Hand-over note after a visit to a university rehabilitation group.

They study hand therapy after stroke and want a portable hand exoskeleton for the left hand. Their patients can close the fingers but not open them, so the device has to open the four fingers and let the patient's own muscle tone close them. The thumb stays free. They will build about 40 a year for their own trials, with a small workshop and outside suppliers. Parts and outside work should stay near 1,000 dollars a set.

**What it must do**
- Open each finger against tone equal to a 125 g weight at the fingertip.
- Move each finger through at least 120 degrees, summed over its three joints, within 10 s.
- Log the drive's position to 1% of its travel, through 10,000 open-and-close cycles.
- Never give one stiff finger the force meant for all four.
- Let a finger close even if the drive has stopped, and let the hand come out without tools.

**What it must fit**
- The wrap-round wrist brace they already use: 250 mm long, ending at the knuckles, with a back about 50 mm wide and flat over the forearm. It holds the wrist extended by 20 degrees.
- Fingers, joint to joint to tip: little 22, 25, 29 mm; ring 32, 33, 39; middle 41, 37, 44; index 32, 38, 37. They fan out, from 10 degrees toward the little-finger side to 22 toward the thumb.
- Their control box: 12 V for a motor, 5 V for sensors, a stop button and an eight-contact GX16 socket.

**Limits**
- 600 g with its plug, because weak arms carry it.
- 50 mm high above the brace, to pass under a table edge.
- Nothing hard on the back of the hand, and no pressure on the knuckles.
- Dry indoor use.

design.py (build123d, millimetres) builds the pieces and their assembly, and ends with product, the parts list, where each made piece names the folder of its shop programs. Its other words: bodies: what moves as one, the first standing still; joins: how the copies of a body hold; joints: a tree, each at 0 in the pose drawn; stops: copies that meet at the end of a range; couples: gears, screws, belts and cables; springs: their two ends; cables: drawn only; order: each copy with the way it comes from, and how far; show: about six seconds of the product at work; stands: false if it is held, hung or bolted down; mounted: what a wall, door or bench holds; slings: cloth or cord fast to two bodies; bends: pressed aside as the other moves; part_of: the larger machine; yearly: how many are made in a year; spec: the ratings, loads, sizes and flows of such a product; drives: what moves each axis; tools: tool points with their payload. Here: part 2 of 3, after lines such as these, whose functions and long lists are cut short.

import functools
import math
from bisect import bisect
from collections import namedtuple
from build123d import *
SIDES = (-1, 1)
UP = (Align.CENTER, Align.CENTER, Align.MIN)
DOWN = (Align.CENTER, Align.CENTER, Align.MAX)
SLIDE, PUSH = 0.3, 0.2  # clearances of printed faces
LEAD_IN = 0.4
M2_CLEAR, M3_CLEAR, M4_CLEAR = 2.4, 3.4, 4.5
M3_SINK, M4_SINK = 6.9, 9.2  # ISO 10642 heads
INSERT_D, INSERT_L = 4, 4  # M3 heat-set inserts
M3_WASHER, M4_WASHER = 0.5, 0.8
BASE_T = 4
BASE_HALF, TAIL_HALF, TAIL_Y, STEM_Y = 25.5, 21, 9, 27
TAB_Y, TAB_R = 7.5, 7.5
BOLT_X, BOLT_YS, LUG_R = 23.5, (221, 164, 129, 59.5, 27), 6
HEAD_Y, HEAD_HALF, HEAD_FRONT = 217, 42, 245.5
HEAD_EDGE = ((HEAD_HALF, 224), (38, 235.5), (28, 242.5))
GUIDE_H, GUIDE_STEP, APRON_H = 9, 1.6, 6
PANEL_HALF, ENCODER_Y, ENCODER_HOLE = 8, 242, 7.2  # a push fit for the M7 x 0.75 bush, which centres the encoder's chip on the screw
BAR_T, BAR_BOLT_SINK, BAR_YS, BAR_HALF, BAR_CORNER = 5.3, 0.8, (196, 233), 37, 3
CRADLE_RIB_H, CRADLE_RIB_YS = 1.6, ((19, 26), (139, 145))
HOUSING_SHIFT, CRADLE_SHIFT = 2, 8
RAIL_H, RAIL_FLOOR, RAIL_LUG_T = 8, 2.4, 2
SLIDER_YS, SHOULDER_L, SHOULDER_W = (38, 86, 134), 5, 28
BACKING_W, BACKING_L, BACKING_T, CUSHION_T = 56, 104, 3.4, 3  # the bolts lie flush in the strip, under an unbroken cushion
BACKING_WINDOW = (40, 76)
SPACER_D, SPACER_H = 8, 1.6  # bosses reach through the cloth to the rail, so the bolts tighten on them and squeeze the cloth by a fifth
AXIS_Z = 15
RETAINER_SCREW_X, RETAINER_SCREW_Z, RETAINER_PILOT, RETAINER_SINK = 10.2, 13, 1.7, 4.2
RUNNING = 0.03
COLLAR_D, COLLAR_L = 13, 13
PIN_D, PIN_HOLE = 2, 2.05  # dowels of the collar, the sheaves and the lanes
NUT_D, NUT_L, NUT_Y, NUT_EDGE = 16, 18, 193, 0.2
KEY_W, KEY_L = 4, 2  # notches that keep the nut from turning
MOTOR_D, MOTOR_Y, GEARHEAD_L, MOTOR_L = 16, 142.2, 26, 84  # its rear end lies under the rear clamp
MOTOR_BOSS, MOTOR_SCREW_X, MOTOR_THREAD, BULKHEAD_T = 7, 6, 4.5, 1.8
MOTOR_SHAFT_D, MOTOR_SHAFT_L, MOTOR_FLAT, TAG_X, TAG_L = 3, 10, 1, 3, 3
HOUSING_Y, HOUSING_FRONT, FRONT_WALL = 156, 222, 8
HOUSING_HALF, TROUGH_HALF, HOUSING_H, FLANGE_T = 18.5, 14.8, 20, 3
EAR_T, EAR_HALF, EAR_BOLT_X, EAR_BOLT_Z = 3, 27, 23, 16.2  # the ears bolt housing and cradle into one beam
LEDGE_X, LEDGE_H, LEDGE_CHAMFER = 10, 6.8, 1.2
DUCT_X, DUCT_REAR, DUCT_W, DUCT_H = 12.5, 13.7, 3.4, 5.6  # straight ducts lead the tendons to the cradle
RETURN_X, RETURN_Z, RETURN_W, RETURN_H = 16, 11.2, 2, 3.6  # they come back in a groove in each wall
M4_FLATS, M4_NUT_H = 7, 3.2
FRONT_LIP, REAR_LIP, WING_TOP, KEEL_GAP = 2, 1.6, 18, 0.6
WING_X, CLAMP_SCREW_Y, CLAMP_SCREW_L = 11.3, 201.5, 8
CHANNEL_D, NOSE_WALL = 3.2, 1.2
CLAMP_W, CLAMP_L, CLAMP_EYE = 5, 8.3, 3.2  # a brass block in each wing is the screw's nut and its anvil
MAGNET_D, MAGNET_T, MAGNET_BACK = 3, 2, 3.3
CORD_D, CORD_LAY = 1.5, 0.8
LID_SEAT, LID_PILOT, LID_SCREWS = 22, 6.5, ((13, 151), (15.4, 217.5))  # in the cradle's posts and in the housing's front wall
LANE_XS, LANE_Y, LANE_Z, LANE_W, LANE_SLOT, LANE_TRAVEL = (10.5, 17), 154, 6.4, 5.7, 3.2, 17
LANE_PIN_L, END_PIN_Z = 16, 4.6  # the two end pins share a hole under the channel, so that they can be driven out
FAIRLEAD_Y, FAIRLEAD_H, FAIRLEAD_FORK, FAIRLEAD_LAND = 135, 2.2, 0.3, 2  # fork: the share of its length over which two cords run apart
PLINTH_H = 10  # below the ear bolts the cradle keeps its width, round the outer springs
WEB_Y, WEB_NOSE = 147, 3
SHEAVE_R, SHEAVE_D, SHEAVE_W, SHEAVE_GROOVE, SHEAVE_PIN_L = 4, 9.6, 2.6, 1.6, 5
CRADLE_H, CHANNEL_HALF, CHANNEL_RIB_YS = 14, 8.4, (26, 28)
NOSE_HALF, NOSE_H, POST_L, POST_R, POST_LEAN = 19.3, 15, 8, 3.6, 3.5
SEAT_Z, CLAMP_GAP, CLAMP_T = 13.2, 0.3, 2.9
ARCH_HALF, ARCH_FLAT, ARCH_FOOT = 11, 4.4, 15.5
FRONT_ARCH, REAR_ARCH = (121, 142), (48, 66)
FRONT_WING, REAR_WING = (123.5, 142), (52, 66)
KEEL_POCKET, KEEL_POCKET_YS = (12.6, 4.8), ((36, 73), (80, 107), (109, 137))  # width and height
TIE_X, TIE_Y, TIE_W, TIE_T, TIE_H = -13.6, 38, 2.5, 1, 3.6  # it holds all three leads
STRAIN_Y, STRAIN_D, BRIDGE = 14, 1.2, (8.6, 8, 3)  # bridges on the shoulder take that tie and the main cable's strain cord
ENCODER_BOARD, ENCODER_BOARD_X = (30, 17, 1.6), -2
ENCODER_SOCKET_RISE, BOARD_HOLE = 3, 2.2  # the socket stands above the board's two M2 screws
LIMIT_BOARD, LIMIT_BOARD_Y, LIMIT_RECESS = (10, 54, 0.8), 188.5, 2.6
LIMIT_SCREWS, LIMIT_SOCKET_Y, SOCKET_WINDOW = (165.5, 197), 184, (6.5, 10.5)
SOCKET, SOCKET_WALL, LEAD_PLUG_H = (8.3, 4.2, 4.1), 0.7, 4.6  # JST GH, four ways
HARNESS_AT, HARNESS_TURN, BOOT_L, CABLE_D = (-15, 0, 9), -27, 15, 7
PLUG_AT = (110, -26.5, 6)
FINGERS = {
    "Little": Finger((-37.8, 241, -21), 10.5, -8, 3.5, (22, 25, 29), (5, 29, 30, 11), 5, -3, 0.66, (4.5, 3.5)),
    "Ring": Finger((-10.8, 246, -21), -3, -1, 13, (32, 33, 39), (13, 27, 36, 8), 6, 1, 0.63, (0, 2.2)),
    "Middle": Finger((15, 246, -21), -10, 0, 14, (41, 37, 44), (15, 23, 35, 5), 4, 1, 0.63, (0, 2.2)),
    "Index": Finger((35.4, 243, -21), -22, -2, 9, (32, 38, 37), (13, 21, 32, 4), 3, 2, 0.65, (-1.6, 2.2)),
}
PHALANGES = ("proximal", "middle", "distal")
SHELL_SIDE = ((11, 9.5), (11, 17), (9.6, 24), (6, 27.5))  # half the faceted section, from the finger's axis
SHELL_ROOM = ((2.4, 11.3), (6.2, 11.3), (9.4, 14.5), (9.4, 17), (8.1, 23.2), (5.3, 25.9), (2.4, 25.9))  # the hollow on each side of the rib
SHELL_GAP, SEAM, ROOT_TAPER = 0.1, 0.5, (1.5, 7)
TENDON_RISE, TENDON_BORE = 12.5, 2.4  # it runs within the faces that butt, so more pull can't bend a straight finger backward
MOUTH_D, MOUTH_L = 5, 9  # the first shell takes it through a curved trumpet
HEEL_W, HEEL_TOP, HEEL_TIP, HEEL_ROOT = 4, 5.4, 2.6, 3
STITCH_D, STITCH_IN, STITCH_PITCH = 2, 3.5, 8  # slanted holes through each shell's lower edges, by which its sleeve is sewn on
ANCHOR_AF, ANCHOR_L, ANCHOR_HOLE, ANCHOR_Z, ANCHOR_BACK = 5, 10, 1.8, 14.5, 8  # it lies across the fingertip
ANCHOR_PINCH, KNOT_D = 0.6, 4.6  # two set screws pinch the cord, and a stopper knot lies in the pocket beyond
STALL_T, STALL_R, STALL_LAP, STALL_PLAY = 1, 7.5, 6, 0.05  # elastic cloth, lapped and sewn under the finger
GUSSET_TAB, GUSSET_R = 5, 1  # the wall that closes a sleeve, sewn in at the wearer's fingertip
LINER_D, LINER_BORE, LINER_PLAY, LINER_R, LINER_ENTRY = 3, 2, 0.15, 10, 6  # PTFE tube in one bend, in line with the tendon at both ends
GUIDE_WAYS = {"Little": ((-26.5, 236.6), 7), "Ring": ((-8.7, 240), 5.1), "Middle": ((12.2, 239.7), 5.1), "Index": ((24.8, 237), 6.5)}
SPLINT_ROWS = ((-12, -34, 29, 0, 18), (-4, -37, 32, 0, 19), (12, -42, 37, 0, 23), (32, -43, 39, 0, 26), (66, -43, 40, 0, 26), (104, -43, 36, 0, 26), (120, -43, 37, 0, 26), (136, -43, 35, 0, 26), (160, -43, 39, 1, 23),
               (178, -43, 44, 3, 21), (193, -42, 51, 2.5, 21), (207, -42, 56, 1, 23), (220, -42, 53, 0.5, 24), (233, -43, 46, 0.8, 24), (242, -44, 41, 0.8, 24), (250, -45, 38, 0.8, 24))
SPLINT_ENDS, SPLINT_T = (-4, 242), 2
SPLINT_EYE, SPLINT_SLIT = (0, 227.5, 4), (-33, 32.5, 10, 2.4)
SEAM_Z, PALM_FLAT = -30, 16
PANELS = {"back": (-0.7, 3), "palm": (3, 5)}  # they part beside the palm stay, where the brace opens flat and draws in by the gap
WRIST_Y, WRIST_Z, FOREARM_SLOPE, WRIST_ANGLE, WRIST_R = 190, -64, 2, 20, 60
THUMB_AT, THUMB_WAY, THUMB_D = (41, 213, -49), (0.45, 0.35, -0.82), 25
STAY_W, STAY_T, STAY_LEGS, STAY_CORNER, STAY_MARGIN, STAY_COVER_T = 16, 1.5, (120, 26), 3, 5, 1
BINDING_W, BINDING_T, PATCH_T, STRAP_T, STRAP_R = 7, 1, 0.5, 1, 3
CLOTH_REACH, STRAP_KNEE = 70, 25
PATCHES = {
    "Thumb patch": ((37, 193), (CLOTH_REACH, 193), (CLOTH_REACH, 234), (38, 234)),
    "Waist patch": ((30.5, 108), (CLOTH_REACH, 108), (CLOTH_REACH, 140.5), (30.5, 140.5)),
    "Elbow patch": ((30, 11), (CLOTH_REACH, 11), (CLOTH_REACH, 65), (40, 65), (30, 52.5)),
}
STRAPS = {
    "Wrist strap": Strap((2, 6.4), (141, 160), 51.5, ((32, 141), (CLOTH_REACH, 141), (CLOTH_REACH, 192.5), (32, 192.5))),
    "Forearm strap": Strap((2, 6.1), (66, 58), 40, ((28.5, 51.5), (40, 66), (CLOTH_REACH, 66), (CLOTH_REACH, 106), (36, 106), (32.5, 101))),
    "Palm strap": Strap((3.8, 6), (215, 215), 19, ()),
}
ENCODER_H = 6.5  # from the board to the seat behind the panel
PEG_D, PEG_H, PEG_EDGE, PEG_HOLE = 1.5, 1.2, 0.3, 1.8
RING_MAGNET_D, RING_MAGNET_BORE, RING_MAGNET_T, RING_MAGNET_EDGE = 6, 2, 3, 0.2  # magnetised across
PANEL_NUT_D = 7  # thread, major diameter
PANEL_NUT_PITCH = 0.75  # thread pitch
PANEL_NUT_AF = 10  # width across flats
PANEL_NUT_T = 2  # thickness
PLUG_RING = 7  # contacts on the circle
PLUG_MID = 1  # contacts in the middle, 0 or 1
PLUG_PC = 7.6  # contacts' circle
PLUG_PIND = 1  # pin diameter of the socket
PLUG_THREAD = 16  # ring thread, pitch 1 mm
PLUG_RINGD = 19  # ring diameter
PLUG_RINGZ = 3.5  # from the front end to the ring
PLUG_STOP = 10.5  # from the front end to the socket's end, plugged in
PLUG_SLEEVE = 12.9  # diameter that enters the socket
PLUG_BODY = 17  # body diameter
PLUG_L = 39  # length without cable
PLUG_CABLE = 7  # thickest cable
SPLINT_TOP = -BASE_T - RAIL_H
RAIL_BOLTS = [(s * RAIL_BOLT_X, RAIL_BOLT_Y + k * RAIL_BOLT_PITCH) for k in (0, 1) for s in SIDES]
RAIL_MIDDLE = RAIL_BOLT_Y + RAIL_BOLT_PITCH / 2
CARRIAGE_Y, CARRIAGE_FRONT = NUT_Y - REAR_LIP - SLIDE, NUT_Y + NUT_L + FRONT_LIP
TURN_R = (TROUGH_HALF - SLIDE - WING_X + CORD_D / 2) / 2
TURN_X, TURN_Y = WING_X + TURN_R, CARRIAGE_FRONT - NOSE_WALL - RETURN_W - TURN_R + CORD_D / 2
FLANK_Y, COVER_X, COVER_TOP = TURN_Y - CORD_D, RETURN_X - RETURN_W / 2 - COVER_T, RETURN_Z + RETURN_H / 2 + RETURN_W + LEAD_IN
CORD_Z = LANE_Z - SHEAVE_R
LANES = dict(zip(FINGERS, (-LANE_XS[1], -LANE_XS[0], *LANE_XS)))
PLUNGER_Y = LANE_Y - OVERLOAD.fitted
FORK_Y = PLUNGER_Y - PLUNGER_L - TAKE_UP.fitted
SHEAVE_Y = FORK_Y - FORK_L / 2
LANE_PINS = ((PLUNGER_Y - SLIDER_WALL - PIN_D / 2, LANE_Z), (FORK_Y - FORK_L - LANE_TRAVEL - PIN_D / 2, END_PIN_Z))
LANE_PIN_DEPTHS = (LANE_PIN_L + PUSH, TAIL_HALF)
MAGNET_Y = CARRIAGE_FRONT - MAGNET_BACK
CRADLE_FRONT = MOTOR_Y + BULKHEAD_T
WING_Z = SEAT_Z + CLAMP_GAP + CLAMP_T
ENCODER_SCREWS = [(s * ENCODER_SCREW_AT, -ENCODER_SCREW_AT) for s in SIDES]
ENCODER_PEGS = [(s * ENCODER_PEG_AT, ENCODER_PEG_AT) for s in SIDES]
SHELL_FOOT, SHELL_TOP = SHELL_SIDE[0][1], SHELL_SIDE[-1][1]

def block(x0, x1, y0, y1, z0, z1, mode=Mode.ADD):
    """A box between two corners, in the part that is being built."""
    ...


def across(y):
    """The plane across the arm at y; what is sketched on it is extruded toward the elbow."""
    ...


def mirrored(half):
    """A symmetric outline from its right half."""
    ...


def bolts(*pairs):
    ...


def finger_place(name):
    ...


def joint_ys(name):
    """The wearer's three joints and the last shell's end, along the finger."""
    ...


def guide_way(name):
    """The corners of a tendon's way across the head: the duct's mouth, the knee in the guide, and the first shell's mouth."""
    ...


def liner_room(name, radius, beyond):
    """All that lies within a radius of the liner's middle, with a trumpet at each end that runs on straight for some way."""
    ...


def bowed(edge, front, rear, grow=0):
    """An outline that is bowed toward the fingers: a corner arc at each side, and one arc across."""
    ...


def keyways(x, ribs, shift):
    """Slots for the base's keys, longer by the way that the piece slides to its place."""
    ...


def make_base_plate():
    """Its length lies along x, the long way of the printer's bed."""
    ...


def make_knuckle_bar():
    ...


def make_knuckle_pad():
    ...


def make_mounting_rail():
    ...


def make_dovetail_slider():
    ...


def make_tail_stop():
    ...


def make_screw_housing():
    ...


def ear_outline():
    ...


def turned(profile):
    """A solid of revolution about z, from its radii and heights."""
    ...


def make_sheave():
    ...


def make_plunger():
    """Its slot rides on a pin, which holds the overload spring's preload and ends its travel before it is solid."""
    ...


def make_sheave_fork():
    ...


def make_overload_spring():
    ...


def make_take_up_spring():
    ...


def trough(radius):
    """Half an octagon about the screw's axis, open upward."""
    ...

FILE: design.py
def make_carriage():
    side, pocket, lip, keel, wing = TROUGH_HALF - SLIDE, NUT_D / 2 + PUSH, COLLAR_D / 2 + SLIDE, LEDGE_X - SLIDE, LEDGE_H + SLIDE
    with BuildPart() as carriage:
        with BuildSketch(across(CARRIAGE_FRONT)):
            Polygon(*mirrored([(keel, KEEL_GAP), (keel, wing - LEDGE_CHAMFER + 0.1), (keel + LEDGE_CHAMFER - 0.1, wing), (side, wing), (side, WING_TOP)]), align=None)
            Polygon(*trough(lip), align=None, mode=Mode.SUBTRACT)
        extrude(amount=CARRIAGE_FRONT - CARRIAGE_Y)
        with BuildSketch(across(NUT_Y + NUT_L)):
            Polygon(*trough(pocket), align=None)
        extrude(amount=NUT_L + SLIDE, mode=Mode.SUBTRACT)
        for y, s in ((NUT_Y - SLIDE, 1), (NUT_Y + NUT_L, -1)):  # keys in the nut's notches
            block((SLIDE - KEY_W) / 2, (KEY_W - SLIDE) / 2, y, y + s * (KEY_L - PUSH), AXIS_Z - pocket - 0.5, AXIS_Z - lip)
        for s in SIDES:
            post = TURN_R - CORD_D / 2
            with BuildSketch(Plane.XY.offset(RETURN_Z)):  # a closed channel turns the tendons round a post in the wing's nose
                with Locations((s * TURN_X, TURN_Y)):
                    Circle(post + RETURN_W)
                    Circle(post, mode=Mode.SUBTRACT)
                    Rectangle(side, side, align=(Align.CENTER, Align.MAX), mode=Mode.SUBTRACT)
                with Locations((s * (TURN_X - post - RETURN_W / 2), TURN_Y)):
                    Rectangle(RETURN_W, TURN_Y - CLAMP_SCREW_Y, align=(Align.CENTER, Align.MAX))
            extrude(amount=RETURN_H / 2, both=True, mode=Mode.SUBTRACT)
            block(s * (COVER_X - SLIDE), s * side, CARRIAGE_Y, FLANK_Y, wing, COVER_TOP + SLIDE, Mode.SUBTRACT)  # room for the groove's cover
            foot = RETURN_Z - CLAMP_EYE  # the clamp slides in from the side, and its screw keeps it there
            block(s * pocket, s * side, CLAMP_SCREW_Y - (CLAMP_W + PUSH) / 2, CLAMP_SCREW_Y + (CLAMP_W + PUSH) / 2, foot, foot + CLAMP_L + PUSH, Mode.SUBTRACT)
        with BuildSketch(across(CLAMP_SCREW_Y + CLAMP_W)):
            with Locations(*[(s * WING_X, RETURN_Z) for s in SIDES]):
                Circle(CHANNEL_D / 2)
        extrude(amount=CLAMP_SCREW_Y + CLAMP_W - CARRIAGE_Y, mode=Mode.SUBTRACT)
        with Locations(*[(s * WING_X, CLAMP_SCREW_Y, RETURN_Z) for s in SIDES]):
            Cylinder(M3_CLEAR / 2, WING_TOP, align=UP, mode=Mode.SUBTRACT)
        with Locations((0, MAGNET_Y, KEEL_GAP)):
            Cylinder(MAGNET_D / 2 + 0.05, MAGNET_T, align=UP, mode=Mode.SUBTRACT)
    return carriage.part


def make_tendon_clamp():
    with BuildPart() as clamp:
        Box(CLAMP_W, CLAMP_W, CLAMP_L, align=UP)
        with Locations(Location((0, 0, CLAMP_EYE), (90, 0, 0))):
            Hole(CHANNEL_D / 2)
        with Locations((0, 0, CLAMP_EYE)):  # M3
            Cylinder(1.5, CLAMP_L, align=UP, mode=Mode.SUBTRACT)
    return clamp.part


def lane_outline():
    """An octagon that guides springs and sliders, with a slot above and below for the sheave and its two strands."""
    half, slot, high = LANE_W / 2, LANE_SLOT / 2, SHEAVE_D / 2 + SLIDE
    flat = half * math.tan(math.radians(22.5))
    return mirrored([(slot, -high), (slot, slot - half - flat), (half, -flat), (half, flat), (slot, half + flat - slot), (slot, high)])


def pocket_outline(lean):
    """The same octagon where the overload spring runs on between the two fairleads. lean: the side of the neighbouring lane, toward which it opens and its roof rises."""
    half, slot, high, middle = LANE_W / 2, LANE_SLOT / 2, SHEAVE_D / 2 + SLIDE, (LANE_XS[1] - LANE_XS[0]) / 2
    flat, floor = half * math.tan(math.radians(22.5)), -half - SLIDE
    points = [(-slot, floor), (middle, floor), (middle, half + flat - middle), (slot, half + flat - slot), (slot, high), (high - half - flat, high), (-half, flat), (-half, -flat), (-slot, slot - half - flat)]
    return [(lean * x, z) for x, z in points[::lean]]


def fairlead(s, z, mouth):
    """The way of two strands from their lanes at height z to the housing. mouth: its x, z, width and height there."""
    end = HOUSING_Y - FAIRLEAD_LAND
    fork = FAIRLEAD_Y + FAIRLEAD_FORK * (end - FAIRLEAD_Y)
    starts = [(x, z, LANE_SLOT, FAIRLEAD_H) for x in LANE_XS]
    inner, outer = [[a + (b - a) * FAIRLEAD_FORK for a, b in zip(start, mouth)] for start in starts]
    both = ((inner[0] + outer[0]) / 2, inner[1], outer[0] - inner[0] + inner[2], inner[3])
    with BuildPart() as room:
        for stations in (((FAIRLEAD_Y, starts[0]), (fork, inner)), ((FAIRLEAD_Y, starts[1]), (fork, outer)), ((fork, both), (end, mouth), (HOUSING_Y, mouth))):
            for y, (x, height, *size) in stations:
                with BuildSketch(across(y)):
                    with Locations((s * x, height)):
                        Rectangle(*size)
            loft(ruled=True)
    return room.part


def make_motor_cradle():
    """It runs on to the housing's ears, so that the frame has no soft place under the coupling."""
    shoulder, seats = FRONT_ARCH[1] + SLIDE, [(y0 - SLIDE, y1 + SLIDE) for y0, y1 in (FRONT_ARCH, REAR_ARCH)]
    web_x, web_z = sum(LANE_XS) / 2, LANE_Z + LANE_W / 2
    with BuildPart() as cradle:
        block(-TAIL_HALF, TAIL_HALF, TAIL_Y, shoulder, 0, CRADLE_H)
        chamfer(cradle.edges().filter_by(Axis.Y).group_by(Axis.Z)[-1], 0.6)
        for y0, y1 in seats:  # of the clamps
            block(-TAIL_HALF, TAIL_HALF, y0, y1, SEAT_Z, CRADLE_H, Mode.SUBTRACT)
        block(-NOSE_HALF, NOSE_HALF, shoulder, HOUSING_Y, 0, NOSE_H)
        block(-TAIL_HALF, TAIL_HALF, shoulder, HOUSING_Y, 0, PLINTH_H)
        with BuildSketch(across(HOUSING_Y)):
            Polygon(*ear_outline(), align=None)
            with Locations(*[(s * EAR_BOLT_X, EAR_BOLT_Z) for s in SIDES]):
                Circle(M3_CLEAR / 2, mode=Mode.SUBTRACT)
        extrude(amount=EAR_T)
        with BuildSketch():  # the two rounded posts
            for s in SIDES:
                post = [(CHANNEL_HALF, HOUSING_Y), (CHANNEL_HALF, HOUSING_Y - POST_L), (NOSE_HALF - POST_LEAN, HOUSING_Y - POST_L), (NOSE_HALF, HOUSING_Y - EAR_T), (NOSE_HALF, HOUSING_Y)]
                Polygon(*[(s * x, y) for x, y in post[::s]], align=None)
            fillet(vertices().group_by(Axis.Y)[0], POST_R)
        extrude(amount=HOUSING_H)
        with BuildSketch(across(HOUSING_Y)):
            with Locations((0, AXIS_Z + CHANNEL_HALF)):
                SlotCenterToCenter(2 * CHANNEL_HALF, 2 * CHANNEL_HALF, rotation=90)
        extrude(amount=HOUSING_Y - TAIL_Y, mode=Mode.SUBTRACT)
        for (y0, y1), top in zip((*seats, CHANNEL_RIB_YS), (SEAT_Z, SEAT_Z, CRADLE_H)):  # a saddle under each clamp, and a low rib behind them
            with BuildSketch(across(y1)):
                Rectangle(2 * CHANNEL_HALF, top, align=(Align.CENTER, Align.MIN))
                with Locations((0, AXIS_Z)):
                    Circle(MOTOR_D / 2, mode=Mode.SUBTRACT)
            extrude(amount=y1 - y0)
        with BuildSketch(across(CRADLE_FRONT)):  # the bulkhead that the gearhead is screwed to
            Polygon(*mirrored([(ARCH_HALF, 0), (ARCH_HALF, AXIS_Z + 1), (ARCH_FLAT, AXIS_Z + MOTOR_SCREW_X)]), align=None)
            with Locations((0, AXIS_Z)):
                Circle((MOTOR_BOSS + PUSH) / 2, mode=Mode.SUBTRACT)
                with Locations(*[(s * MOTOR_SCREW_X, 0) for s in SIDES]):
                    Circle(M2_CLEAR / 2, mode=Mode.SUBTRACT)
        extrude(amount=BULKHEAD_T)
        with Locations((0, TAB_Y)):  # room for the tail screw
            Hole(TAB_R - 3)
        with Locations(*bolts(2, 3)):
            Cylinder(LUG_R, SEAT_Z, align=UP)
        with Locations(*bolts(4)):
            Cylinder(LUG_R, WING_Z, align=UP)
        with Locations(*bolts(2, 3, 4)):
            Hole(M4_CLEAR / 2)
        with BuildSketch(across(FAIRLEAD_Y)):  # the lanes are loaded from the elbow end
            with Locations(*[(x, LANE_Z) for x in LANES.values()]):
                Polygon(*lane_outline(), align=None)
        extrude(amount=FAIRLEAD_Y - TAIL_Y, mode=Mode.SUBTRACT)
        with BuildSketch(across(LANE_Y)):  # the overload springs' pockets
            for s in SIDES:
                with Locations((s * LANE_XS[0], LANE_Z), (-s * LANE_XS[1], LANE_Z)):
                    Polygon(*pocket_outline(s), align=None)
        extrude(amount=LANE_Y - FAIRLEAD_Y, mode=Mode.SUBTRACT)
        for s in SIDES:
            add(fairlead(s, CORD_Z, (DUCT_REAR, CORD_Z, DUCT_W - PUSH, FAIRLEAD_H)), mode=Mode.SUBTRACT)
            add(fairlead(s, LANE_Z + SHEAVE_R, (RETURN_X, RETURN_Z, RETURN_W - PUSH, RETURN_H - PUSH)), mode=Mode.SUBTRACT)
            with BuildSketch(Plane.YZ.offset(s * web_x)):  # the web between two springs stands on the floor, and slopes up where the lower strands meet
                Polygon((FAIRLEAD_Y, 0), (WEB_Y, 0), (LANE_Y, LANE_Y - WEB_Y), (LANE_Y, web_z), (FAIRLEAD_Y, web_z), align=None)
            extrude(amount=(LANE_XS[1] - LANE_XS[0] - LANE_W) / 2, both=True)
            block(s * (LANE_XS[0] + LANE_SLOT / 2), s * web_x, WEB_Y - WEB_NOSE, WEB_Y, web_z, LANE_Z + SHEAVE_D / 2 + SLIDE, Mode.SUBTRACT)  # a blunt nose on the upper fairlead's inner wall
            for (y, z), depth in zip(LANE_PINS, LANE_PIN_DEPTHS):
                with Locations(Location((s * TAIL_HALF, y, z), (0, s * 90, 0))):
                    Cylinder(PIN_HOLE / 2, depth, align=DOWN, mode=Mode.SUBTRACT)
        with BuildSketch():  # pockets under the channel
            for y0, y1 in KEEL_POCKET_YS:
                with Locations((0, (y0 + y1) / 2)):
                    RectangleRounded(KEEL_POCKET[0], y1 - y0, 2)
        extrude(amount=KEEL_POCKET[1], mode=Mode.SUBTRACT)
        extrude(keyways(0, CRADLE_RIB_YS, CRADLE_SHIFT), amount=CRADLE_RIB_H + 2 * PUSH, mode=Mode.SUBTRACT)
        with Locations(*[(TIE_X, y, CRADLE_H) for y in (TIE_Y, STRAIN_Y)]):
            Box(*BRIDGE, align=UP)
            Box(BRIDGE[0], TIE_W + 2 * SLIDE, TIE_T + LEAD_IN, align=UP, mode=Mode.SUBTRACT)
        with Locations(*[(s * LID_SCREWS[0][0], LID_SCREWS[0][1], HOUSING_H) for s in SIDES]):  # for the cover's rear screws
            Cylinder(RETAINER_PILOT / 2, LID_PILOT, align=DOWN, mode=Mode.SUBTRACT)
    return cradle.part


def motor_clamp(arch, wing, bolt_y):
    foot, crown = SEAT_Z + CLAMP_GAP, AXIS_Z + ARCH_HALF
    with BuildPart() as clamp:
        with BuildSketch(across(arch[1])):
            Polygon(*mirrored([(ARCH_FOOT, foot), (ARCH_FOOT, WING_Z), (ARCH_HALF, AXIS_Z + ARCH_FLAT), (ARCH_FLAT, crown)]), align=None)
        extrude(amount=arch[1] - arch[0])
        with BuildSketch(Plane.XY.offset(foot)):
            Polygon(*mirrored([(BOLT_X, wing[0]), (BOLT_X + LUG_R / 2, bolt_y + LUG_R * 0.8), (TAIL_HALF - LUG_R / 2, wing[1])]), align=None)
            with Locations(*[(s * BOLT_X, bolt_y) for s in SIDES]):
                Circle(LUG_R)
                Circle(M4_CLEAR / 2, mode=Mode.SUBTRACT)
        extrude(amount=CLAMP_T)
        with BuildSketch(across(arch[1])):
            Polygon(*mirrored([(CHANNEL_HALF, foot), (MOTOR_D / 2, AXIS_Z)]), align=None)
            with Locations((0, AXIS_Z)):
                Circle(MOTOR_D / 2)
        extrude(amount=arch[1] - arch[0], mode=Mode.SUBTRACT)
    return clamp.part


def make_front_clamp():
    return motor_clamp(FRONT_ARCH, FRONT_WING, BOLT_YS[2])


def make_rear_clamp():
    return motor_clamp(REAR_ARCH, REAR_WING, BOLT_YS[3])


def heel(name):
    """The first shell's heel, in the finger's frame. It follows the tendon from above, and its tip is shaped to the guide's face."""
    _, knee, mouth = guide_way(name)
    level = Vector(mouth.X - knee.X, mouth.Y - knee.Y)
    root, tip = level.length + HEEL_ROOT, GUIDE_WAYS[name][1]
    with BuildPart() as blade:
        with BuildSketch(Plane((knee.X, knee.Y, 0), x_dir=level, z_dir=level.cross(Vector(0, 0, 1)))):
            Polygon((0, HEEL_TIP), (tip, HEEL_TIP), (root, mouth.Z + MOUTH_D - 1), (root, HEEL_TOP), (0, HEEL_TOP), align=None)
        extrude(amount=HEEL_W / 2, both=True)
        extrude(bowed(HEAD_EDGE, HEAD_FRONT, HEAD_Y, SHELL_GAP), amount=APRON_H, both=True, mode=Mode.SUBTRACT)
    return blade.part.moved(finger_place(name).inverse())

def mouth_way(name, t):
    """The middle of the first shell's trumpet, from its throat (0) to its mouth (1), in the finger's frame."""
    aside, up = FINGERS[name].mouth
    return Vector(aside * t * t, FINGERS[name].start + MOUTH_L * (1 - t), TENDON_RISE + up * t * t)


def shell(name, k):
    """Shell k of a finger, in the finger's frame: y from the knuckle, z from the finger's axis."""
    ys, half = joint_ys(name), SHELL_SIDE[0][0]
    y0, y1 = ys[k] + SHELL_GAP if k else FINGERS[name].start, ys[k + 1] - SHELL_GAP
    with BuildPart() as piece:
        with BuildSketch(across(y1)):
            Polygon(*mirrored(SHELL_SIDE), align=None)
            fillet([v for v in vertices() if v.Y > SHELL_FOOT + 1], 2)
        extrude(amount=y1 - y0)
        chamfer([e for end in (0, -1) for e in piece.edges().group_by(Axis.Y)[end]], SEAM)
        far, near = y1 - (ANCHOR_BACK + ANCHOR_AF) * (k == 2), y0 + MOUTH_L * (k == 0)
        with BuildSketch(across(far)):
            for s in SIDES:
                Polygon(*[(s * x, z) for x, z in SHELL_ROOM[::s]], align=None)
        extrude(amount=far - near, mode=Mode.SUBTRACT)
        if k == 0:
            with BuildSketch(Plane.XY.offset(SHELL_FOOT)):  # the root narrows between its neighbours
                for s in SIDES:
                    Polygon((s * (half - ROOT_TAPER[0]), y0), (s * (half + ROOT_TAPER[0]), y0), (s * (half + ROOT_TAPER[0]), y0 + 2 * ROOT_TAPER[1]), align=None)
            extrude(amount=SHELL_TOP, dir=(0, 0, 1), mode=Mode.SUBTRACT)
            add(heel(name))
            for t in (0, 0.5, 1):  # the trumpet of the tendon's bore
                centre = mouth_way(name, t)
                with BuildSketch(across(centre.Y)):
                    with Locations((centre.X, centre.Z)):
                        Circle((TENDON_BORE + PUSH + (MOUTH_D - TENDON_BORE - PUSH) * t * t) / 2)
            loft(mode=Mode.SUBTRACT)
        with Locations(*[Location((0, y, TENDON_RISE), (turn, 0, 0)) for y, turn, used in ((y0, 90, k > 0), (y1, -90, k < 2)) if used]):  # the other mouths are eased
            Cone(TENDON_BORE / 2 - PUSH, TENDON_BORE / 2 + SEAM, 3 * SEAM, align=DOWN, mode=Mode.SUBTRACT)
        start, end = Vector(0, near, TENDON_RISE), Vector(0, ys[3] - ANCHOR_BACK, ANCHOR_Z) if k == 2 else Vector(0, y1, TENDON_RISE)
        with Locations(Plane(start, z_dir=end - start)):
            Cylinder(TENDON_BORE / 2, (end - start).length, align=UP, mode=Mode.SUBTRACT)
            if k == 2:
                Cylinder(TENDON_BORE / 2, SEAM, align=DOWN, mode=Mode.SUBTRACT)
        middle = (y0 + y1 - ANCHOR_AF * (k == 2)) / 2
        with Locations(*[Location((s * (half - STITCH_IN), middle + row * STITCH_PITCH / 2, SHELL_FOOT), (0, s * 45, 0)) for s in SIDES for row in SIDES]):
            Cylinder(STITCH_D / 2, 4 * STITCH_IN, mode=Mode.SUBTRACT)
        if k == 2:
            with BuildSketch(Plane.YZ.offset(ANCHOR_L / 2)):  # the anchor's pocket opens on the little-finger side, where a key reaches its screw
                with Locations((end.Y, ANCHOR_Z)):
                    RegularPolygon((ANCHOR_AF + PUSH) / 2, 6, major_radius=False, rotation=30)
            extrude(amount=-2 * half, mode=Mode.SUBTRACT)
            with Locations(Location(end, (-90, 0, 0))):  # the knot's pocket
                Cylinder(KNOT_D / 2, ANCHOR_BACK, align=UP, mode=Mode.SUBTRACT)
    return piece.part


def make_tendon_anchor():
    with BuildPart() as anchor:
        with BuildSketch():
            RegularPolygon(ANCHOR_AF / 2, 6, major_radius=False)
            Circle(1.5, mode=Mode.SUBTRACT)  # M3, for a set screw from each end
        extrude(amount=ANCHOR_L)
        with Locations(Location((0, 0, ANCHOR_L / 2), (90, 0, 0))):
            Hole(ANCHOR_HOLE / 2)
    return anchor.part


def tendon_liner(name):
    """Pushed round its bend and flared at both ends, so that it can't creep out."""
    with BuildPart() as liner:
        add(liner_room(name, LINER_D / 2, 0))
        add(liner_room(name, LINER_BORE / 2, 1), mode=Mode.SUBTRACT)
    return liner.part


def quarter(centre, a, b):
    """A quarter oval from centre + a round to centre + b."""
    return Edge.make_bezier(centre + a, centre + a + b, centre + b, weights=[1, math.sqrt(0.5), 1])


def stall_ys(name):
    """Where a sleeve's cuff begins, where it meets the cot half way along the middle shell, and where the cot ends."""
    ys, (start, _, _, past) = joint_ys(name), FINGERS[name].stall
    return start, (ys[1] + ys[2]) / 2, ys[3] + past


def stall_half(name, y):
    """Half the sleeve's width at y."""
    (start, _, end), (_, root, tip, _) = stall_ys(name), FINGERS[name].stall
    return (root + (tip - root) * (y - start) / (end - start)) / 2


def stall_arch(name):
    """The radius of the arch that the cot ends in."""
    rise = FINGERS[name].arch
    return (stall_half(name, stall_ys(name)[2]) ** 2 + rise ** 2) / (2 * rise)


def stall_section(name, y):
    """The cloth goes once round the finger, and its two edges lap underneath."""
    with BuildSketch(across(y)) as section:
        with BuildLine():
            for inset in (0, STALL_T):
                x, top = stall_half(name, y) - inset, SHELL_FOOT - inset
                low = -top - STALL_T - STALL_PLAY
                FilletPolyline((-STALL_LAP / 2, -top), (x, -top), (x, top), (-x, top), (-x, low), (STALL_LAP / 2, low), radius=STALL_R - inset)
            Line((-STALL_LAP / 2, -SHELL_FOOT), (-STALL_LAP / 2, STALL_T - SHELL_FOOT))
            Line((STALL_LAP / 2, low), (STALL_LAP / 2, low - STALL_T))
        make_face()
    return section.sketch


def stall(name, k):
    """The cuff (0) or the cot (1) of a finger's sleeve. Its back stretches over the joint, between the stitches of two shells."""
    y0, y1 = stall_ys(name)[k:k + 2]
    sections = [stall_section(name, y) for y in (y0, y1)]
    with BuildPart() as sleeve:
        loft(sections, ruled=True)
        if k:
            with BuildSketch():
                with Locations((0, y1 - stall_arch(name))):
                    Circle(stall_arch(name))
                    Rectangle(2 * stall_arch(name), 2 * y1, align=(Align.CENTER, Align.MAX))
            extrude(amount=2 * SHELL_FOOT, both=True, mode=Mode.INTERSECT)
    return sleeve.part


def gusset_y(name):
    """The gusset's inner face lies at the fingertip."""
    return joint_ys(name)[3]


def gusset_flat(name):
    """Half the sleeve's flat back, where the gusset's tabs end."""
    return stall_half(name, gusset_y(name) + STALL_T - GUSSET_TAB) - STALL_R


def gusset(name):
    """A wall across the cot, with a tab along the back and one along the palm side to sew it in. Its outer face lies on y = 0."""
    flat, high = gusset_flat(name), SHELL_FOOT - STALL_T
    with BuildPart() as wall:
        with BuildSketch(Plane.YZ):
            for inset, mode in ((0, Mode.ADD), (STALL_T, Mode.SUBTRACT)):
                with Locations((GUSSET_TAB, 0)):
                    RectangleRounded(2 * (GUSSET_TAB - inset), 2 * (high - inset), GUSSET_R + STALL_T - inset, mode=mode)
            Rectangle(2 * GUSSET_TAB, 4 * high, mode=Mode.INTERSECT)
        extrude(amount=flat, both=True)
        with BuildSketch(across(STALL_T)):
            SlotCenterToCenter(2 * flat, 2 * (STALL_R - STALL_T))
        extrude(amount=STALL_T)
    return wall.part


def splint_row(y):
    """The splint's row at y, on curves that pass through the given rows and never overshoot them."""
    rows = SPLINT_ROWS
    k = min(max(bisect([r[0] for r in rows], y) - 1, 0), len(rows) - 2)
    step = rows[k + 1][0] - rows[k][0]
    t = (y - rows[k][0]) / step

    def slope(j, i):
        p, q = [(rows[m + 1][i] - rows[m][i]) / (rows[m + 1][0] - rows[m][0]) for m in (max(j - 1, 0), min(j, len(rows) - 2))]
        return 2 * p * q / (p + q) if p * q > 0 else 0

    return [(1 + 2 * t) * (1 - t) ** 2 * rows[k][i] + t * (1 - t) ** 2 * step * slope(k, i) + t * t * (3 - 2 * t) * rows[k + 1][i] + t * t * (t - 1) * step * slope(k + 1, i) for i in range(1, 5)]


def palm_z(y, inset):
    """The palm side: two straights that meet at the wrist's angle, with a bend between them."""
    low, high = math.radians(FOREARM_SLOPE), math.radians(FOREARM_SLOPE + WRIST_ANGLE)
    r, centre = WRIST_R - inset, WRIST_Z + WRIST_R
    angle = min(max(math.asin(max(min((y - WRIST_Y + 10) / r, 1), -1)), low), high)
    return centre - r * math.cos(angle) + (y - WRIST_Y + 10 - r * math.sin(angle)) * math.tan(angle)


def splint_run(y, inset, start, end):
    """The edges of the splint's section at y from one place round to another, inset from the outside."""
    left, right, sink, back = splint_row(y)
    grow = [math.hypot(1, b - a) for a, b in zip(splint_row(y - 0.5), splint_row(y + 0.5))]
    left, right = left + inset * grow[0], right - inset * grow[1]
    ring = []
    for top, flat, first, last in ((SPLINT_TOP - sink - inset, back, left, right), (palm_z(y, inset), -PALM_FLAT, right, left)):
        rise = Vector(0, 0, top - SEAM_Z)
        ring += [quarter(Vector(-flat, y, SEAM_Z), Vector(first + flat, 0, 0), rise), Edge.make_line((-flat, y, top), (flat, y, top)), quarter(Vector(flat, y, SEAM_Z), rise, Vector(last - flat, 0, 0))]
    return [ring[k % 6].trim(max(start - k, 0), min(end - k, 1)) for k in range(math.floor(start), math.ceil(end))]


def splint_layer(places, outer, inner, y0, y1):
    """A layer of cloth between two places round the splint and two insets."""
    count, sections = max(math.ceil((y1 - y0) / 6), 3), []
    for k in range(count + 1):
        a, b = [splint_run(y0 + (y1 - y0) * k / count, inset, *places) for inset in (outer, inner)]
        sections.append(Wire([*a, Edge.make_line(a[-1] @ 1, b[-1] @ 1), *b, Edge.make_line(b[0] @ 0, a[0] @ 0)]))
    return Solid.make_loft(sections)


def make_back_panel():
    """The brace is bought whole; the four holes for the rail's bolts are then punched in it."""
    with BuildPart() as panel:
        add(splint_layer(PANELS["back"], 0, SPLINT_T, SPLINT_ENDS[0] + BINDING_T, SPLINT_ENDS[1] - BINDING_T))
        with BuildSketch(Plane.XY.offset(SPLINT_TOP)):
            with Locations(*RAIL_BOLTS):
                Circle(SPACER_D / 2 + PUSH)
            with Locations(SPLINT_EYE[:2]):
                Circle(SPLINT_EYE[2] / 2)
            with Locations(SPLINT_SLIT[:2]):
                SlotOverall(*SPLINT_SLIT[2:])
        extrude(amount=-5 * SPLINT_T, mode=Mode.SUBTRACT)
    return panel.part


def make_palm_panel():
    with BuildPart() as panel:
        add(splint_layer(PANELS["palm"], 0, SPLINT_T, SPLINT_ENDS[0] + BINDING_T, SPLINT_ENDS[1] - BINDING_T))
        with Locations(Plane(THUMB_AT, z_dir=THUMB_WAY)):
            Cylinder(THUMB_D / 2, THUMB_D, mode=Mode.SUBTRACT)
    return panel.part


def binding(end, panel):
    """Tape that is folded round a panel's edge at the elbow (0) or at the knuckles (1)."""
    edge, inward = SPLINT_ENDS[end], -SIDES[end]
    with BuildPart() as tape:
        add(splint_layer(PANELS[panel], -BINDING_T, SPLINT_T + BINDING_T, *sorted((edge, edge + inward * BINDING_T))))
        for outer in (-BINDING_T, SPLINT_T):
            add(splint_layer(PANELS[panel], outer, outer + BINDING_T, *sorted((edge + inward * BINDING_T, edge + inward * BINDING_W))))
    return tape.part


def patch(name):
    ys = [y for _, y in PATCHES[name]]
    with BuildPart() as piece:
        add(splint_layer((2, 3), -PATCH_T, 0, min(ys) - 1, max(ys) + 1))
        with BuildSketch():
            Polygon(*PATCHES[name], align=None)
        extrude(amount=WRIST_Z, mode=Mode.INTERSECT)
    return piece.part


def strap(name):
    places, (end, root), width, tab = STRAPS[name]
    edge = [(-CLOTH_REACH, root), (-STRAP_KNEE, root), (STRAP_KNEE, end), (CLOTH_REACH, end)]
    with BuildPart() as reach:
        with BuildSketch(Plane.XY.offset(SEAM_Z)):  # under the palm
            Polygon(*edge, *((x, y + width) for x, y in reversed(edge)), align=None)
        extrude(amount=WRIST_Z)
        if tab:
            with BuildSketch(Plane.XY.offset(SEAM_Z)):  # its root and its tab on the back
                Polygon(*tab, align=None)
                fillet([v for v in vertices() if v.X < tab[-1][0] + 1], STRAP_R)
                Polygon(*edge[:2], *((x, y + width) for x, y in edge[1::-1]), align=None)
            extrude(amount=-SEAM_Z)
    span = reach.part.bounding_box()
    with BuildPart() as piece:
        add(splint_layer(places, -STRAP_T, 0, span.min.Y - 1, span.max.Y + 1))
        add(reach.part, mode=Mode.INTERSECT)
    return piece.part


def stay_layer(inset, thick, margin, window=False):
    """A strip that follows the wrist's bend inside the palm panel. Its long leg lies on z = 0 and ends at y = 0, where the bend starts."""
    r = WRIST_R - inset
    legs, width = [leg + margin for leg in STAY_LEGS], STAY_W + 2 * margin
    with BuildPart() as layer:
        with BuildSketch(Plane.XZ):
            with Locations((0, thick / 2)):
                Rectangle(width, thick)
            if window:
                Rectangle(STAY_W + 1, 4 * thick, mode=Mode.SUBTRACT)
        revolve(axis=Axis((0, 0, r), (1, 0, 0)), revolution_arc=WRIST_ANGLE)
        for leg, way, place in zip(legs, SIDES, (Pos(), Pos(0, 0, r) * Rot(WRIST_ANGLE, 0, 0) * Pos(0, 0, -r))):
            with BuildSketch(place) as flat:
                with Locations((0, way * leg / 2)):
                    Rectangle(width, leg)
                fillet(flat.vertices().group_by(Axis.Y)[0 if way < 0 else -1], STAY_CORNER)
                if window:
                    Rectangle(STAY_W + 1, 2 * (leg - margin) + 1, mode=Mode.SUBTRACT)
            extrude(amount=thick)
    return layer.part


def make_palm_stay():
    return stay_layer(SPLINT_T, STAY_T, 0)


def make_stay_welt():
    return stay_layer(SPLINT_T, STAY_T, STAY_MARGIN, window=True)


def make_stay_cover():
    return stay_layer(SPLINT_T + STAY_T, STAY_COVER_T, STAY_MARGIN)


def make_backing_strip():
    with BuildPart() as strip:
        with BuildSketch():
            with Locations((0, RAIL_MIDDLE)):
                RectangleRounded(BACKING_W, BACKING_L, 5)
                RectangleRounded(*BACKING_WINDOW, 5, mode=Mode.SUBTRACT)
        extrude(amount=BACKING_T)
        with Locations(*[(x, y, BACKING_T) for x, y in RAIL_BOLTS]):
            Cylinder(SPACER_D / 2, SPACER_H, align=UP)
        with Locations(*[Location((x, y, 0), (180, 0, 0)) for x, y in RAIL_BOLTS]):
            CounterSinkHole(M4_CLEAR / 2, M4_SINK / 2, BACKING_T + SPACER_H, 90)
    return strip.part


def make_cushion():
    with BuildPart() as cushion:
        with BuildSketch():
            with Locations((0, RAIL_MIDDLE)):
                RectangleRounded(BACKING_W + 2, BACKING_L + 2, 6)
        extrude(amount=CUSHION_T)
    return cushion.part


def make_encoder_board():
    """Its origin lies on the encoder's axis."""
    with BuildPart() as board:
        with BuildSketch():
            with Locations((ENCODER_BOARD_X, 0)):
                RectangleRounded(*ENCODER_BOARD[:2], 1)
            with Locations(*ENCODER_SCREWS):
                Circle(BOARD_HOLE / 2, mode=Mode.SUBTRACT)
            with Locations(*ENCODER_PEGS):
                Circle(PEG_HOLE / 2, mode=Mode.SUBTRACT)
        extrude(amount=ENCODER_BOARD[2])
    return board.part


def make_limit_board():
    with BuildPart() as board:
        with BuildSketch():
            RectangleRounded(*LIMIT_BOARD[:2], 1)
            with Locations(*[(0, y - LIMIT_BOARD_Y) for y in LIMIT_SCREWS]):
                Circle(BOARD_HOLE / 2, mode=Mode.SUBTRACT)
        extrude(amount=LIMIT_BOARD[2])
    return board.part


# Bought parts


def make_gearmotor():
    """z = 0 at the gearhead's face."""
    r = MOTOR_D / 2
    with BuildPart() as motor:
        add(turned([(0, -MOTOR_L), (r - 0.5, -MOTOR_L), (r, 0.5 - MOTOR_L), (r, -GEARHEAD_L - 0.4), (r - 0.4, -GEARHEAD_L), (r, 0.4 - GEARHEAD_L), (r, -0.4), (r - 0.4, 0),
                    (MOTOR_BOSS / 2, 0), (MOTOR_BOSS / 2, 1), (MOTOR_SHAFT_D / 2 + RUNNING, 1), (MOTOR_SHAFT_D / 2 + RUNNING, -10), (0, -10)]))
        with Locations(*[(s * MOTOR_SCREW_X, 0) for s in SIDES]):  # M2
            Cylinder(1, MOTOR_THREAD, align=DOWN, mode=Mode.SUBTRACT)
        with Locations(*[(s * TAG_X, 0, -MOTOR_L) for s in SIDES]):  # solder tags
            Box(0.4, 2, TAG_L, align=DOWN)
    return motor.part


def make_gearmotor_shaft():
    with BuildPart() as shaft:
        with Locations((0, 0, -9.9)):
            Cylinder((MOTOR_SHAFT_D - RUNNING) / 2, MOTOR_SHAFT_L + 9.9, align=UP)
        block(-MOTOR_FLAT, -MOTOR_SHAFT_D, -MOTOR_SHAFT_D, MOTOR_SHAFT_D, 2, MOTOR_SHAFT_L, Mode.SUBTRACT)
    return shaft.part


def ring(bore, outside, length):
    with BuildPart() as tube:
        Cylinder(outside / 2, length, align=UP)
        Hole(bore / 2)
    return tube.part


def hex_nut(d, flats, height, collar=0):
    """ISO 4032, or with a collar ISO 10511."""
    corner, body = flats / math.sqrt(3), height - collar
    with BuildPart() as nut:
        add(turned([(d / 2, 0), (flats / 2, 0), (corner + 0.1, 0.4), (corner + 0.1, body - 0.4), (flats / 2 - 0.1, body), *([(flats / 2 - 0.1, height)] if collar else []), (d / 2, height)]))
        with BuildSketch():
            RegularPolygon(flats / 2, 6, major_radius=False)
        extrude(amount=height, mode=Mode.INTERSECT)
    return nut.part


def screw(d, length, head, key, crown, depth):
    """A screw from its head's profile, with a hexagon socket of that key, or with none a cross recess."""
    with BuildPart() as piece:
        add(turned([(0, -length), (d * 0.39, -length), (d / 2, d * 0.12 - length), *head, (0, crown)]))
        with BuildSketch(Plane.XY.offset(crown)):
            if key:
                RegularPolygon(key / 2, 6, major_radius=False)
            else:
                Rectangle(d, 0.5)
                Rectangle(0.5, d)
        extrude(amount=-depth, mode=Mode.SUBTRACT)
    return piece.part


def countersunk_tapping(d, length):  # DIN 7997
    return screw(d, length, [(d / 2, -d / 2), (d, 0)], 0, 0, d / 2)


def countersunk(d, length):  # ISO 10642
    return screw(d, length, [(d / 2, -0.62 * d), (1.12 * d, 0)], d / 2 + 0.5, 0, 0.45 * d)


def button_head(d, length):  # ISO 7380
    return screw(d, length, [(d / 2, 0), (0.95 * d, 0), (0.95 * d, 0.08 * d), (0.86 * d, 0.22 * d), (0.66 * d, 0.41 * d), (0.39 * d, 0.55 * d)], d / 2 + 0.5, 0.55 * d, 0.35 * d)


def cap_screw(d, length):  # ISO 4762
    return screw(d, length, [(d / 2, 0), (0.75 * d + 0.5, 0), (0.75 * d + 0.5, 0.9 * d), (0.75 * d + 0.25, d)], d - 0.5, d, 0.55 * d)


def pan_head(d, length, head, height):  # ISO 7045
    return screw(d, length, [(d / 2, 0), (head / 2, 0), (head / 2, 0.45 * height), (0.3 * head, height)], 0, height, 0.6 * height)


def set_screw(d, length):  # ISO 4026
    return screw(d, length, [(d / 2, 0)], d / 2, 0, d / 2)


def make_insert():
    with BuildPart() as insert:
        Cylinder(INSERT_D / 2, INSERT_L, align=DOWN)
        Hole(1.5)
    return insert.part


def dowel(length):  # ISO 2338
    return turned([(0, 0), (PIN_D / 2 - 0.2, 0), (PIN_D / 2, 0.2), (PIN_D / 2, length - 0.2), (PIN_D / 2 - 0.2, length), (0, length)])


def make_magnet():
    with BuildPart() as magnet:
        Cylinder(MAGNET_D / 2, MAGNET_T, align=UP)
    return magnet.part


def make_socket():
    with BuildPart() as socket:
        Box(*SOCKET, align=UP)
        with Locations((0, 0, SOCKET_WALL)):
            Box(SOCKET[0] - 2 * SOCKET_WALL, SOCKET[1] - 2 * SOCKET_WALL, SOCKET[2], align=UP, mode=Mode.SUBTRACT)
            with Locations((0, SOCKET[1] / 2, 0)):  # keyway
                Box(2.1, 2 * SOCKET_WALL, SOCKET[2], align=UP, mode=Mode.SUBTRACT)
    return socket.part


def make_lead_plug():
    with BuildPart() as plug:
        Box(SOCKET[0] - 2 * SOCKET_WALL, SOCKET[1] - 2 * SOCKET_WALL, LEAD_PLUG_H, align=UP)
        with Locations((0, SOCKET[1] / 2 - SOCKET_WALL, 0)):  # key
            Box(2, 2 * SOCKET_WALL, LEAD_PLUG_H, align=UP)
    return plug.part


def make_splice_boot():
    """It steps up where the sheath begins."""
    r = CABLE_D / 2
    return turned([(r, 0), (r + 0.4, 0), (r + 0.4, BOOT_L / 2 - 1), (r + 0.9, BOOT_L / 2), (r + 0.6, BOOT_L), (r, BOOT_L)])


def make_cable_tie():
    """Drawn tight through its bridge and round the leads on it."""
    left, right, low, deck = TIE_X - BRIDGE[0] / 2, TIE_X + BRIDGE[0] / 2, CRADLE_H + TIE_T + LEAD_IN, CRADLE_H + BRIDGE[2]
    loop = [(left, low), (right, low), (right, deck + TIE_H - 1), (right - 1, deck + TIE_H), (left + 1, deck + TIE_H), (left, deck + TIE_H - 1)]
    with BuildPart() as tie:
        with BuildSketch(across(TIE_Y + TIE_W / 2)):
            Polygon(*loop, align=None)
            offset(amount=TIE_T)
            Polygon(*loop, align=None, mode=Mode.SUBTRACT)
        extrude(amount=TIE_W)
        block(right + 0.5, right + 4, TIE_Y - 2.2, TIE_Y + 2.2, low - TIE_T, low + 2.5)
    return tie.part


def make_encoder_magnet():
    with BuildPart() as magnet:
        add(ring(RING_MAGNET_BORE, RING_MAGNET_D, RING_MAGNET_T))
        fillet(magnet.edges().filter_by(GeomType.CIRCLE), RING_MAGNET_EDGE)
    return magnet.part


def make_encoder_nut():
    r, c = PANEL_NUT_D / 2, 0.2 * PANEL_NUT_PITCH  # thread drawn at its major diameter, with a small lead-in
    rise = 0.052 * PANEL_NUT_AF  # the corners are turned off at 30 degrees on the outer face
    with BuildPart() as nut:
        with BuildSketch(Plane.XZ):
            with BuildLine():
                Polyline((r + c, 0), (0.58 * PANEL_NUT_AF, 0), (0.58 * PANEL_NUT_AF, PANEL_NUT_T - rise), (0.49 * PANEL_NUT_AF, PANEL_NUT_T), (r + c, PANEL_NUT_T), (r, PANEL_NUT_T - c), (r, c), close=True)
            make_face()
        revolve(axis=Axis.Z)
        with BuildSketch():
            RegularPolygon(PANEL_NUT_AF / 2, 6, major_radius=False)
        extrude(amount=PANEL_NUT_T, mode=Mode.INTERSECT)
    return nut.part


def make_plug_body():
    back = PLUG_STOP + 3.7
    with BuildPart() as body:
        Cylinder(PLUG_SLEEVE / 2, back, align=UP)
        with Locations((0, 0, PLUG_STOP + 0.2)):  # keeps the ring on
            Cylinder(PLUG_SLEEVE / 2 + 0.7, 1.3, align=UP)
        with Locations((0, PLUG_SLEEVE / 2 - 0.2, 0)):  # the key
            Box(1.8, 0.9, PLUG_STOP, align=UP)
        with BuildSketch(Plane.XZ):
            Polygon((0, back), (PLUG_BODY / 2, back), (PLUG_BODY / 2, PLUG_L - 11), (PLUG_CABLE / 2 + 2, PLUG_L - 8), (PLUG_CABLE / 2 + 2, PLUG_L), (0, PLUG_L), align=None)
        revolve(axis=Axis.Z)
        with Locations((0, 0, PLUG_L - 3.5)):  # the cable clamp: two ears, drawn together by two screws
            Box(PLUG_BODY, 5, 5)
            Box(PLUG_BODY + 1, 1.2, 8, mode=Mode.SUBTRACT)
        with Locations(*[Location((s * (PLUG_BODY / 2 - 1.6), -2.5, PLUG_L - 3.5), (90, 0, 0)) for s in (-1, 1)]):
            Cylinder(1.5, 1.2, align=UP)
        with Locations(*[(s * (PLUG_BODY / 2 - 1.6), -3.7, PLUG_L - 3.5) for s in (-1, 1)]):
            Box(3, 1.2, 0.6, mode=Mode.SUBTRACT)
        Cylinder(PLUG_CABLE / 2, 3 * PLUG_L, mode=Mode.SUBTRACT)
        Cylinder(PLUG_SLEEVE / 2 - 0.7, PLUG_L - 12, align=UP, mode=Mode.SUBTRACT)
    return body.part


def make_plug_ring():
    with BuildPart() as ring:
        with BuildSketch(Plane.XY.offset(PLUG_RINGZ)):
            Circle(PLUG_RINGD / 2)
            with PolarLocations(PLUG_RINGD / 2, 30):  # the grip
                Rectangle(0.7, 0.8, mode=Mode.SUBTRACT)
        extrude(amount=PLUG_STOP + 3.6 - PLUG_RINGZ)
        Cylinder(PLUG_THREAD / 2 + 0.04, PLUG_STOP + 1.6, align=UP, mode=Mode.SUBTRACT)
        Cylinder(PLUG_SLEEVE / 2 + 0.1, 3 * PLUG_L, mode=Mode.SUBTRACT)
    return ring.part


def make_plug_insert():
    with BuildPart() as insert:
        with BuildSketch(Plane.XY.offset(0.4)):
            Circle(PLUG_SLEEVE / 2 - 0.73)
            with PolarLocations(PLUG_PC / 2, PLUG_RING, start_angle=90 + 180 / PLUG_RING):
                Circle(PLUG_PIND / 2 + 0.38, mode=Mode.SUBTRACT)
            if PLUG_MID:
                Circle(PLUG_PIND / 2 + 0.38, mode=Mode.SUBTRACT)
        extrude(amount=PLUG_STOP + 2)
    return insert.part


def make_plug_contacts():
    with BuildPart() as contacts:
        for size, mode, depth in ((PLUG_PIND / 2 + 0.35, Mode.ADD, PLUG_STOP + 2), (PLUG_PIND / 2 + 0.03, Mode.SUBTRACT, PLUG_STOP)):
            with BuildSketch(Plane.XY.offset(0.6)):
                with PolarLocations(PLUG_PC / 2, PLUG_RING, start_angle=90 + 180 / PLUG_RING):
                    Circle(size)
                if PLUG_MID:
                    Circle(size)
            extrude(amount=depth, mode=mode)
    return contacts.part


# The pieces that each finger, and each cloth of the splint, has in its own size
FAMILIES = {
    **{f"{name} {part} shell": functools.partial(shell, name, k) for name in FINGERS for k, part in enumerate(PHALANGES)},
    **{f"{name} {part}": functools.partial(stall, name, k) for name in FINGERS for k, part in enumerate(("cuff", "cot"))},
    **{f"{name} gusset": functools.partial(gusset, name) for name in FINGERS},
    **{f"{name} liner": functools.partial(tendon_liner, name) for name in FINGERS},
    **{name: functools.partial(patch, name) for name in PATCHES},
    **{name: functools.partial(strap, name) for name in STRAPS},
    **{f"{side} {panel} binding": functools.partial(binding, end, panel) for end, side in enumerate(("Elbow", "Knuckle")) for panel in PANELS},
}

LIFT = PLUG_RINGD / 2 - PLUG_AT[1]
WORN = Pos(0, 0, LIFT) * Rot(90, 0, 0)
FLIP, FORWARD, BACKWARD = Rot(180, 0, 0), Rot(-90, 0, 0), Rot(90, 0, 0)


def on_axis(y, lean=90):
    """A place on the screw's axis with z along it, and x leaning so far from upright toward the thumb."""
    return WORN * Pos(0, y, AXIS_Z) * FORWARD * Rot(0, 0, lean - 90)


def at(x, y, z):
    return WORN * Pos(x, y, z)


def on_finger(name, y=0, z=0):
    return WORN * finger_place(name) * Pos(0, y, z)


def on_stall(name, y=0):
    root = stall_ys(name)[0]
    return on_finger(name, root) * Rot(0, 0, FINGERS[name].drift) * Pos(0, y - root, 0)


def on_gusset(name):
    return on_stall(name, gusset_y(name) + STALL_T) * Rot(0, 0, 180)


def on_anchor(name):
    """The middle of a finger's anchor, with z along it toward the thumb."""
    return on_finger(name, joint_ys(name)[3] - ANCHOR_BACK, ANCHOR_Z) * Rot(0, 90, 0)


def in_lane(name, y):
    """A place in the middle of a finger's lane, with z along it."""
    return at(LANES[name], y, LANE_Z) * FORWARD


def on_stay(inset):
    return at(0, WRIST_Y - 10, WRIST_Z + WRIST_R) * Rot(FOREARM_SLOPE, 0, 0) * Pos(0, 0, inset - WRIST_R)


def world(x, y, z):
    return [round(v, 3) for v in (x, -z, y + LIFT)]


def way(x, y, z):
    return [round(v, 4) for v in Vector(x, -z, y).normalized()]


def axis_of(place, direction):
    return [round(v, 4) for v in (place * Pos(direction)).position - place.position]


def origin_of(place):
    return [round(v, 3) for v in place.position]


BOARD_Y = ENCODER_Y + ENCODER_H + ENCODER_BOARD[2]
NUT_SEATS = [(x, y, z) for k, z in enumerate((FLANGE_T, FLANGE_T, WING_Z, WING_Z, WING_Z)) for x, y in bolts(k)] + [(x, y, SPLINT_TOP + RAIL_LUG_T) for x, y in RAIL_BOLTS]
BACKING_Z = SPLINT_TOP - SPACER_H - BACKING_T
ENCODER_SOCKET_Z = AXIS_Z + ENCODER_SOCKET_RISE
ENCODER_SOCKET = at(0, BOARD_Y, ENCODER_SOCKET_Z) * FORWARD
LIMIT_SOCKET = at(0, LIMIT_SOCKET_Y, -LIMIT_RECESS) * FLIP * Rot(0, 0, 90)
BOOT = at(*HARNESS_AT) * Rot(0, 0, HARNESS_TURN) * Rot(0, 90, 0)
PLUG = at(*PLUG_AT) * Rot(0, -90, 0) * Pos(0, 0, -PLUG_L)

if __name__ == "__main__":
    sunk_25, sunk_16, sunk_12, sunk_8 = countersunk(4, 25), countersunk(4, 16), countersunk(4, 12), countersunk(3, 8)
    ear_bolt, clamp_screw = button_head(3, 12), button_head(3, CLAMP_SCREW_L)
    m4_nut, m4_washer, m3_washer, ear_nut, m2_nut = hex_nut(4, M4_FLATS, M4_NUT_H), ring(4.3, 9, M4_WASHER), ring(3.2, 7, M3_WASHER), hex_nut(3, 5.5, 4, 1.4), hex_nut(2, 4, 1.6)
    board_screw, long_grub, short_grub = pan_head(2, 5, 4, 1.6), set_screw(3, 4), set_screw(2, 3)
    insert, anchor, socket, lead_plug = make_insert(), make_tendon_anchor(), make_socket(), make_lead_plug()

    overload, plunger, take_up, fork, sheave = make_overload_spring(), make_plunger(), make_take_up_spring(), make_sheave_fork(), make_sheave()
    sheave_pin, lane_pin = dowel(SHEAVE_PIN_L), dowel(LANE_PIN_L)
    clamp, retainer_screw = make_tendon_clamp(), countersunk_tapping(2, 8)
    made = {name: make() for name, make in FAMILIES.items()}
    assembly = Compound(children=[
        WORN * make_back_panel(),  # Back panel-1
        WORN * make_palm_panel(),  # Palm panel-1
        WORN * made["Thumb patch"],  # Thumb patch-1
        WORN * made["Waist patch"],  # Waist patch-1
        WORN * made["Elbow patch"],  # Elbow patch-1
        WORN * made["Wrist strap"],  # Wrist strap-1
        WORN * made["Forearm strap"],  # Forearm strap-1
        WORN * made["Palm strap"],  # Palm strap-1
        WORN * made["Elbow back binding"],  # Elbow back binding-1
        WORN * made["Elbow palm binding"],  # Elbow palm binding-1
        WORN * made["Knuckle back binding"],  # Knuckle back binding-1
        WORN * made["Knuckle palm binding"],  # Knuckle palm binding-1
        on_stay(SPLINT_T) * make_palm_stay(),  # Palm stay-1
        on_stay(SPLINT_T) * make_stay_welt(),  # Stay welt-1
        on_stay(SPLINT_T + STAY_T) * make_stay_cover(),  # Stay cover-1
        at(0, 0, BACKING_Z) * make_backing_strip(),  # Backing strip-1
        at(0, 0, BACKING_Z - CUSHION_T) * make_cushion(),  # Cushion-1
        WORN * make_mounting_rail(),  # Mounting rail-1
        *[at(x, y, 0.12 + BACKING_Z) * FLIP * sunk_12 for x, y in RAIL_BOLTS],  # Rail bolt
        WORN * Rot(0, 0, 90) * make_base_plate(),  # Base plate-1
        WORN * make_dovetail_slider(),  # Dovetail slider-1
        *[at(0, y, -0.1) * sunk_8 for y in SLIDER_YS],  # Slider screw
        WORN * make_tail_stop(),  # Tail stop-1
        at(0, TAB_Y, 0) * cap_screw(3, 8),  # Tail screw-1
        *[at(0, y, -BASE_T) * insert for y in (*SLIDER_YS, TAB_Y)],  # Insert
        WORN * make_knuckle_bar(),  # Knuckle bar-1
        WORN * make_knuckle_pad(),  # Knuckle pad-1
        WORN * make_screw_housing(),  # Screw housing-1
        WORN * make_motor_cradle(),  # Motor cradle-1
        WORN * make_front_clamp(),  # Front clamp-1
        WORN * make_rear_clamp(),  # Rear clamp-1
        *[at(x, y, 0.12 + BAR_BOLT_SINK - BASE_T - BAR_T) * FLIP * sunk_16 for x, y in bolts(0)],  # Bar bolt
        *[at(x, y, 0.12 - BASE_T) * FLIP * sunk_25 for x, y in bolts(2, 3, 4)],  # Long bolt
        *[at(x, y, 0.12 - BASE_T) * FLIP * sunk_12 for x, y in bolts(1)],  # Short bolt
        *[at(*seat) * m4_washer for seat in NUT_SEATS],  # Washer
        *[at(*seat) * Location((0, 0, M4_WASHER), (0, 0, 30)) * m4_nut for seat in NUT_SEATS],  # Nut
        *[at(s * EAR_BOLT_X, HOUSING_Y - EAR_T - M3_WASHER, EAR_BOLT_Z) * BACKWARD * ear_bolt for s in SIDES],  # Ear bolt
        *[at(s * EAR_BOLT_X, y, EAR_BOLT_Z) * FORWARD * m3_washer for y in (HOUSING_Y - EAR_T - M3_WASHER, HOUSING_Y + EAR_T) for s in SIDES],  # Ear washer
        *[at(s * EAR_BOLT_X, HOUSING_Y + EAR_T + M3_WASHER, EAR_BOLT_Z) * FORWARD * ear_nut for s in SIDES],  # Ear nut
        *[in_lane(name, PLUNGER_Y) * overload for name in FINGERS],  # Overload spring
        *[in_lane(name, PLUNGER_Y) * plunger for name in FINGERS],  # Plunger
        *[in_lane(name, FORK_Y) * take_up for name in FINGERS],  # Take-up spring
        *[in_lane(name, FORK_Y) * fork for name in FINGERS],  # Sheave fork
        *[in_lane(name, SHEAVE_Y) * Rot(0, 90, 0) * Pos(0, 0, -SHEAVE_PIN_L / 2) * sheave_pin for name in FINGERS],  # Sheave pin
        *[in_lane(name, SHEAVE_Y) * Rot(0, 90, 0) * Pos(0, 0, -SHEAVE_W / 2) * sheave for name in FINGERS],  # Sheave
        *[at(s * TAIL_HALF, y, z) * Rot(0, -s * 90, 0) * lane_pin for y, z in LANE_PINS for s in SIDES],  # Lane pin
        at(0, MOTOR_Y, AXIS_Z) * FORWARD * make_gearmotor(),  # Gearmotor-1
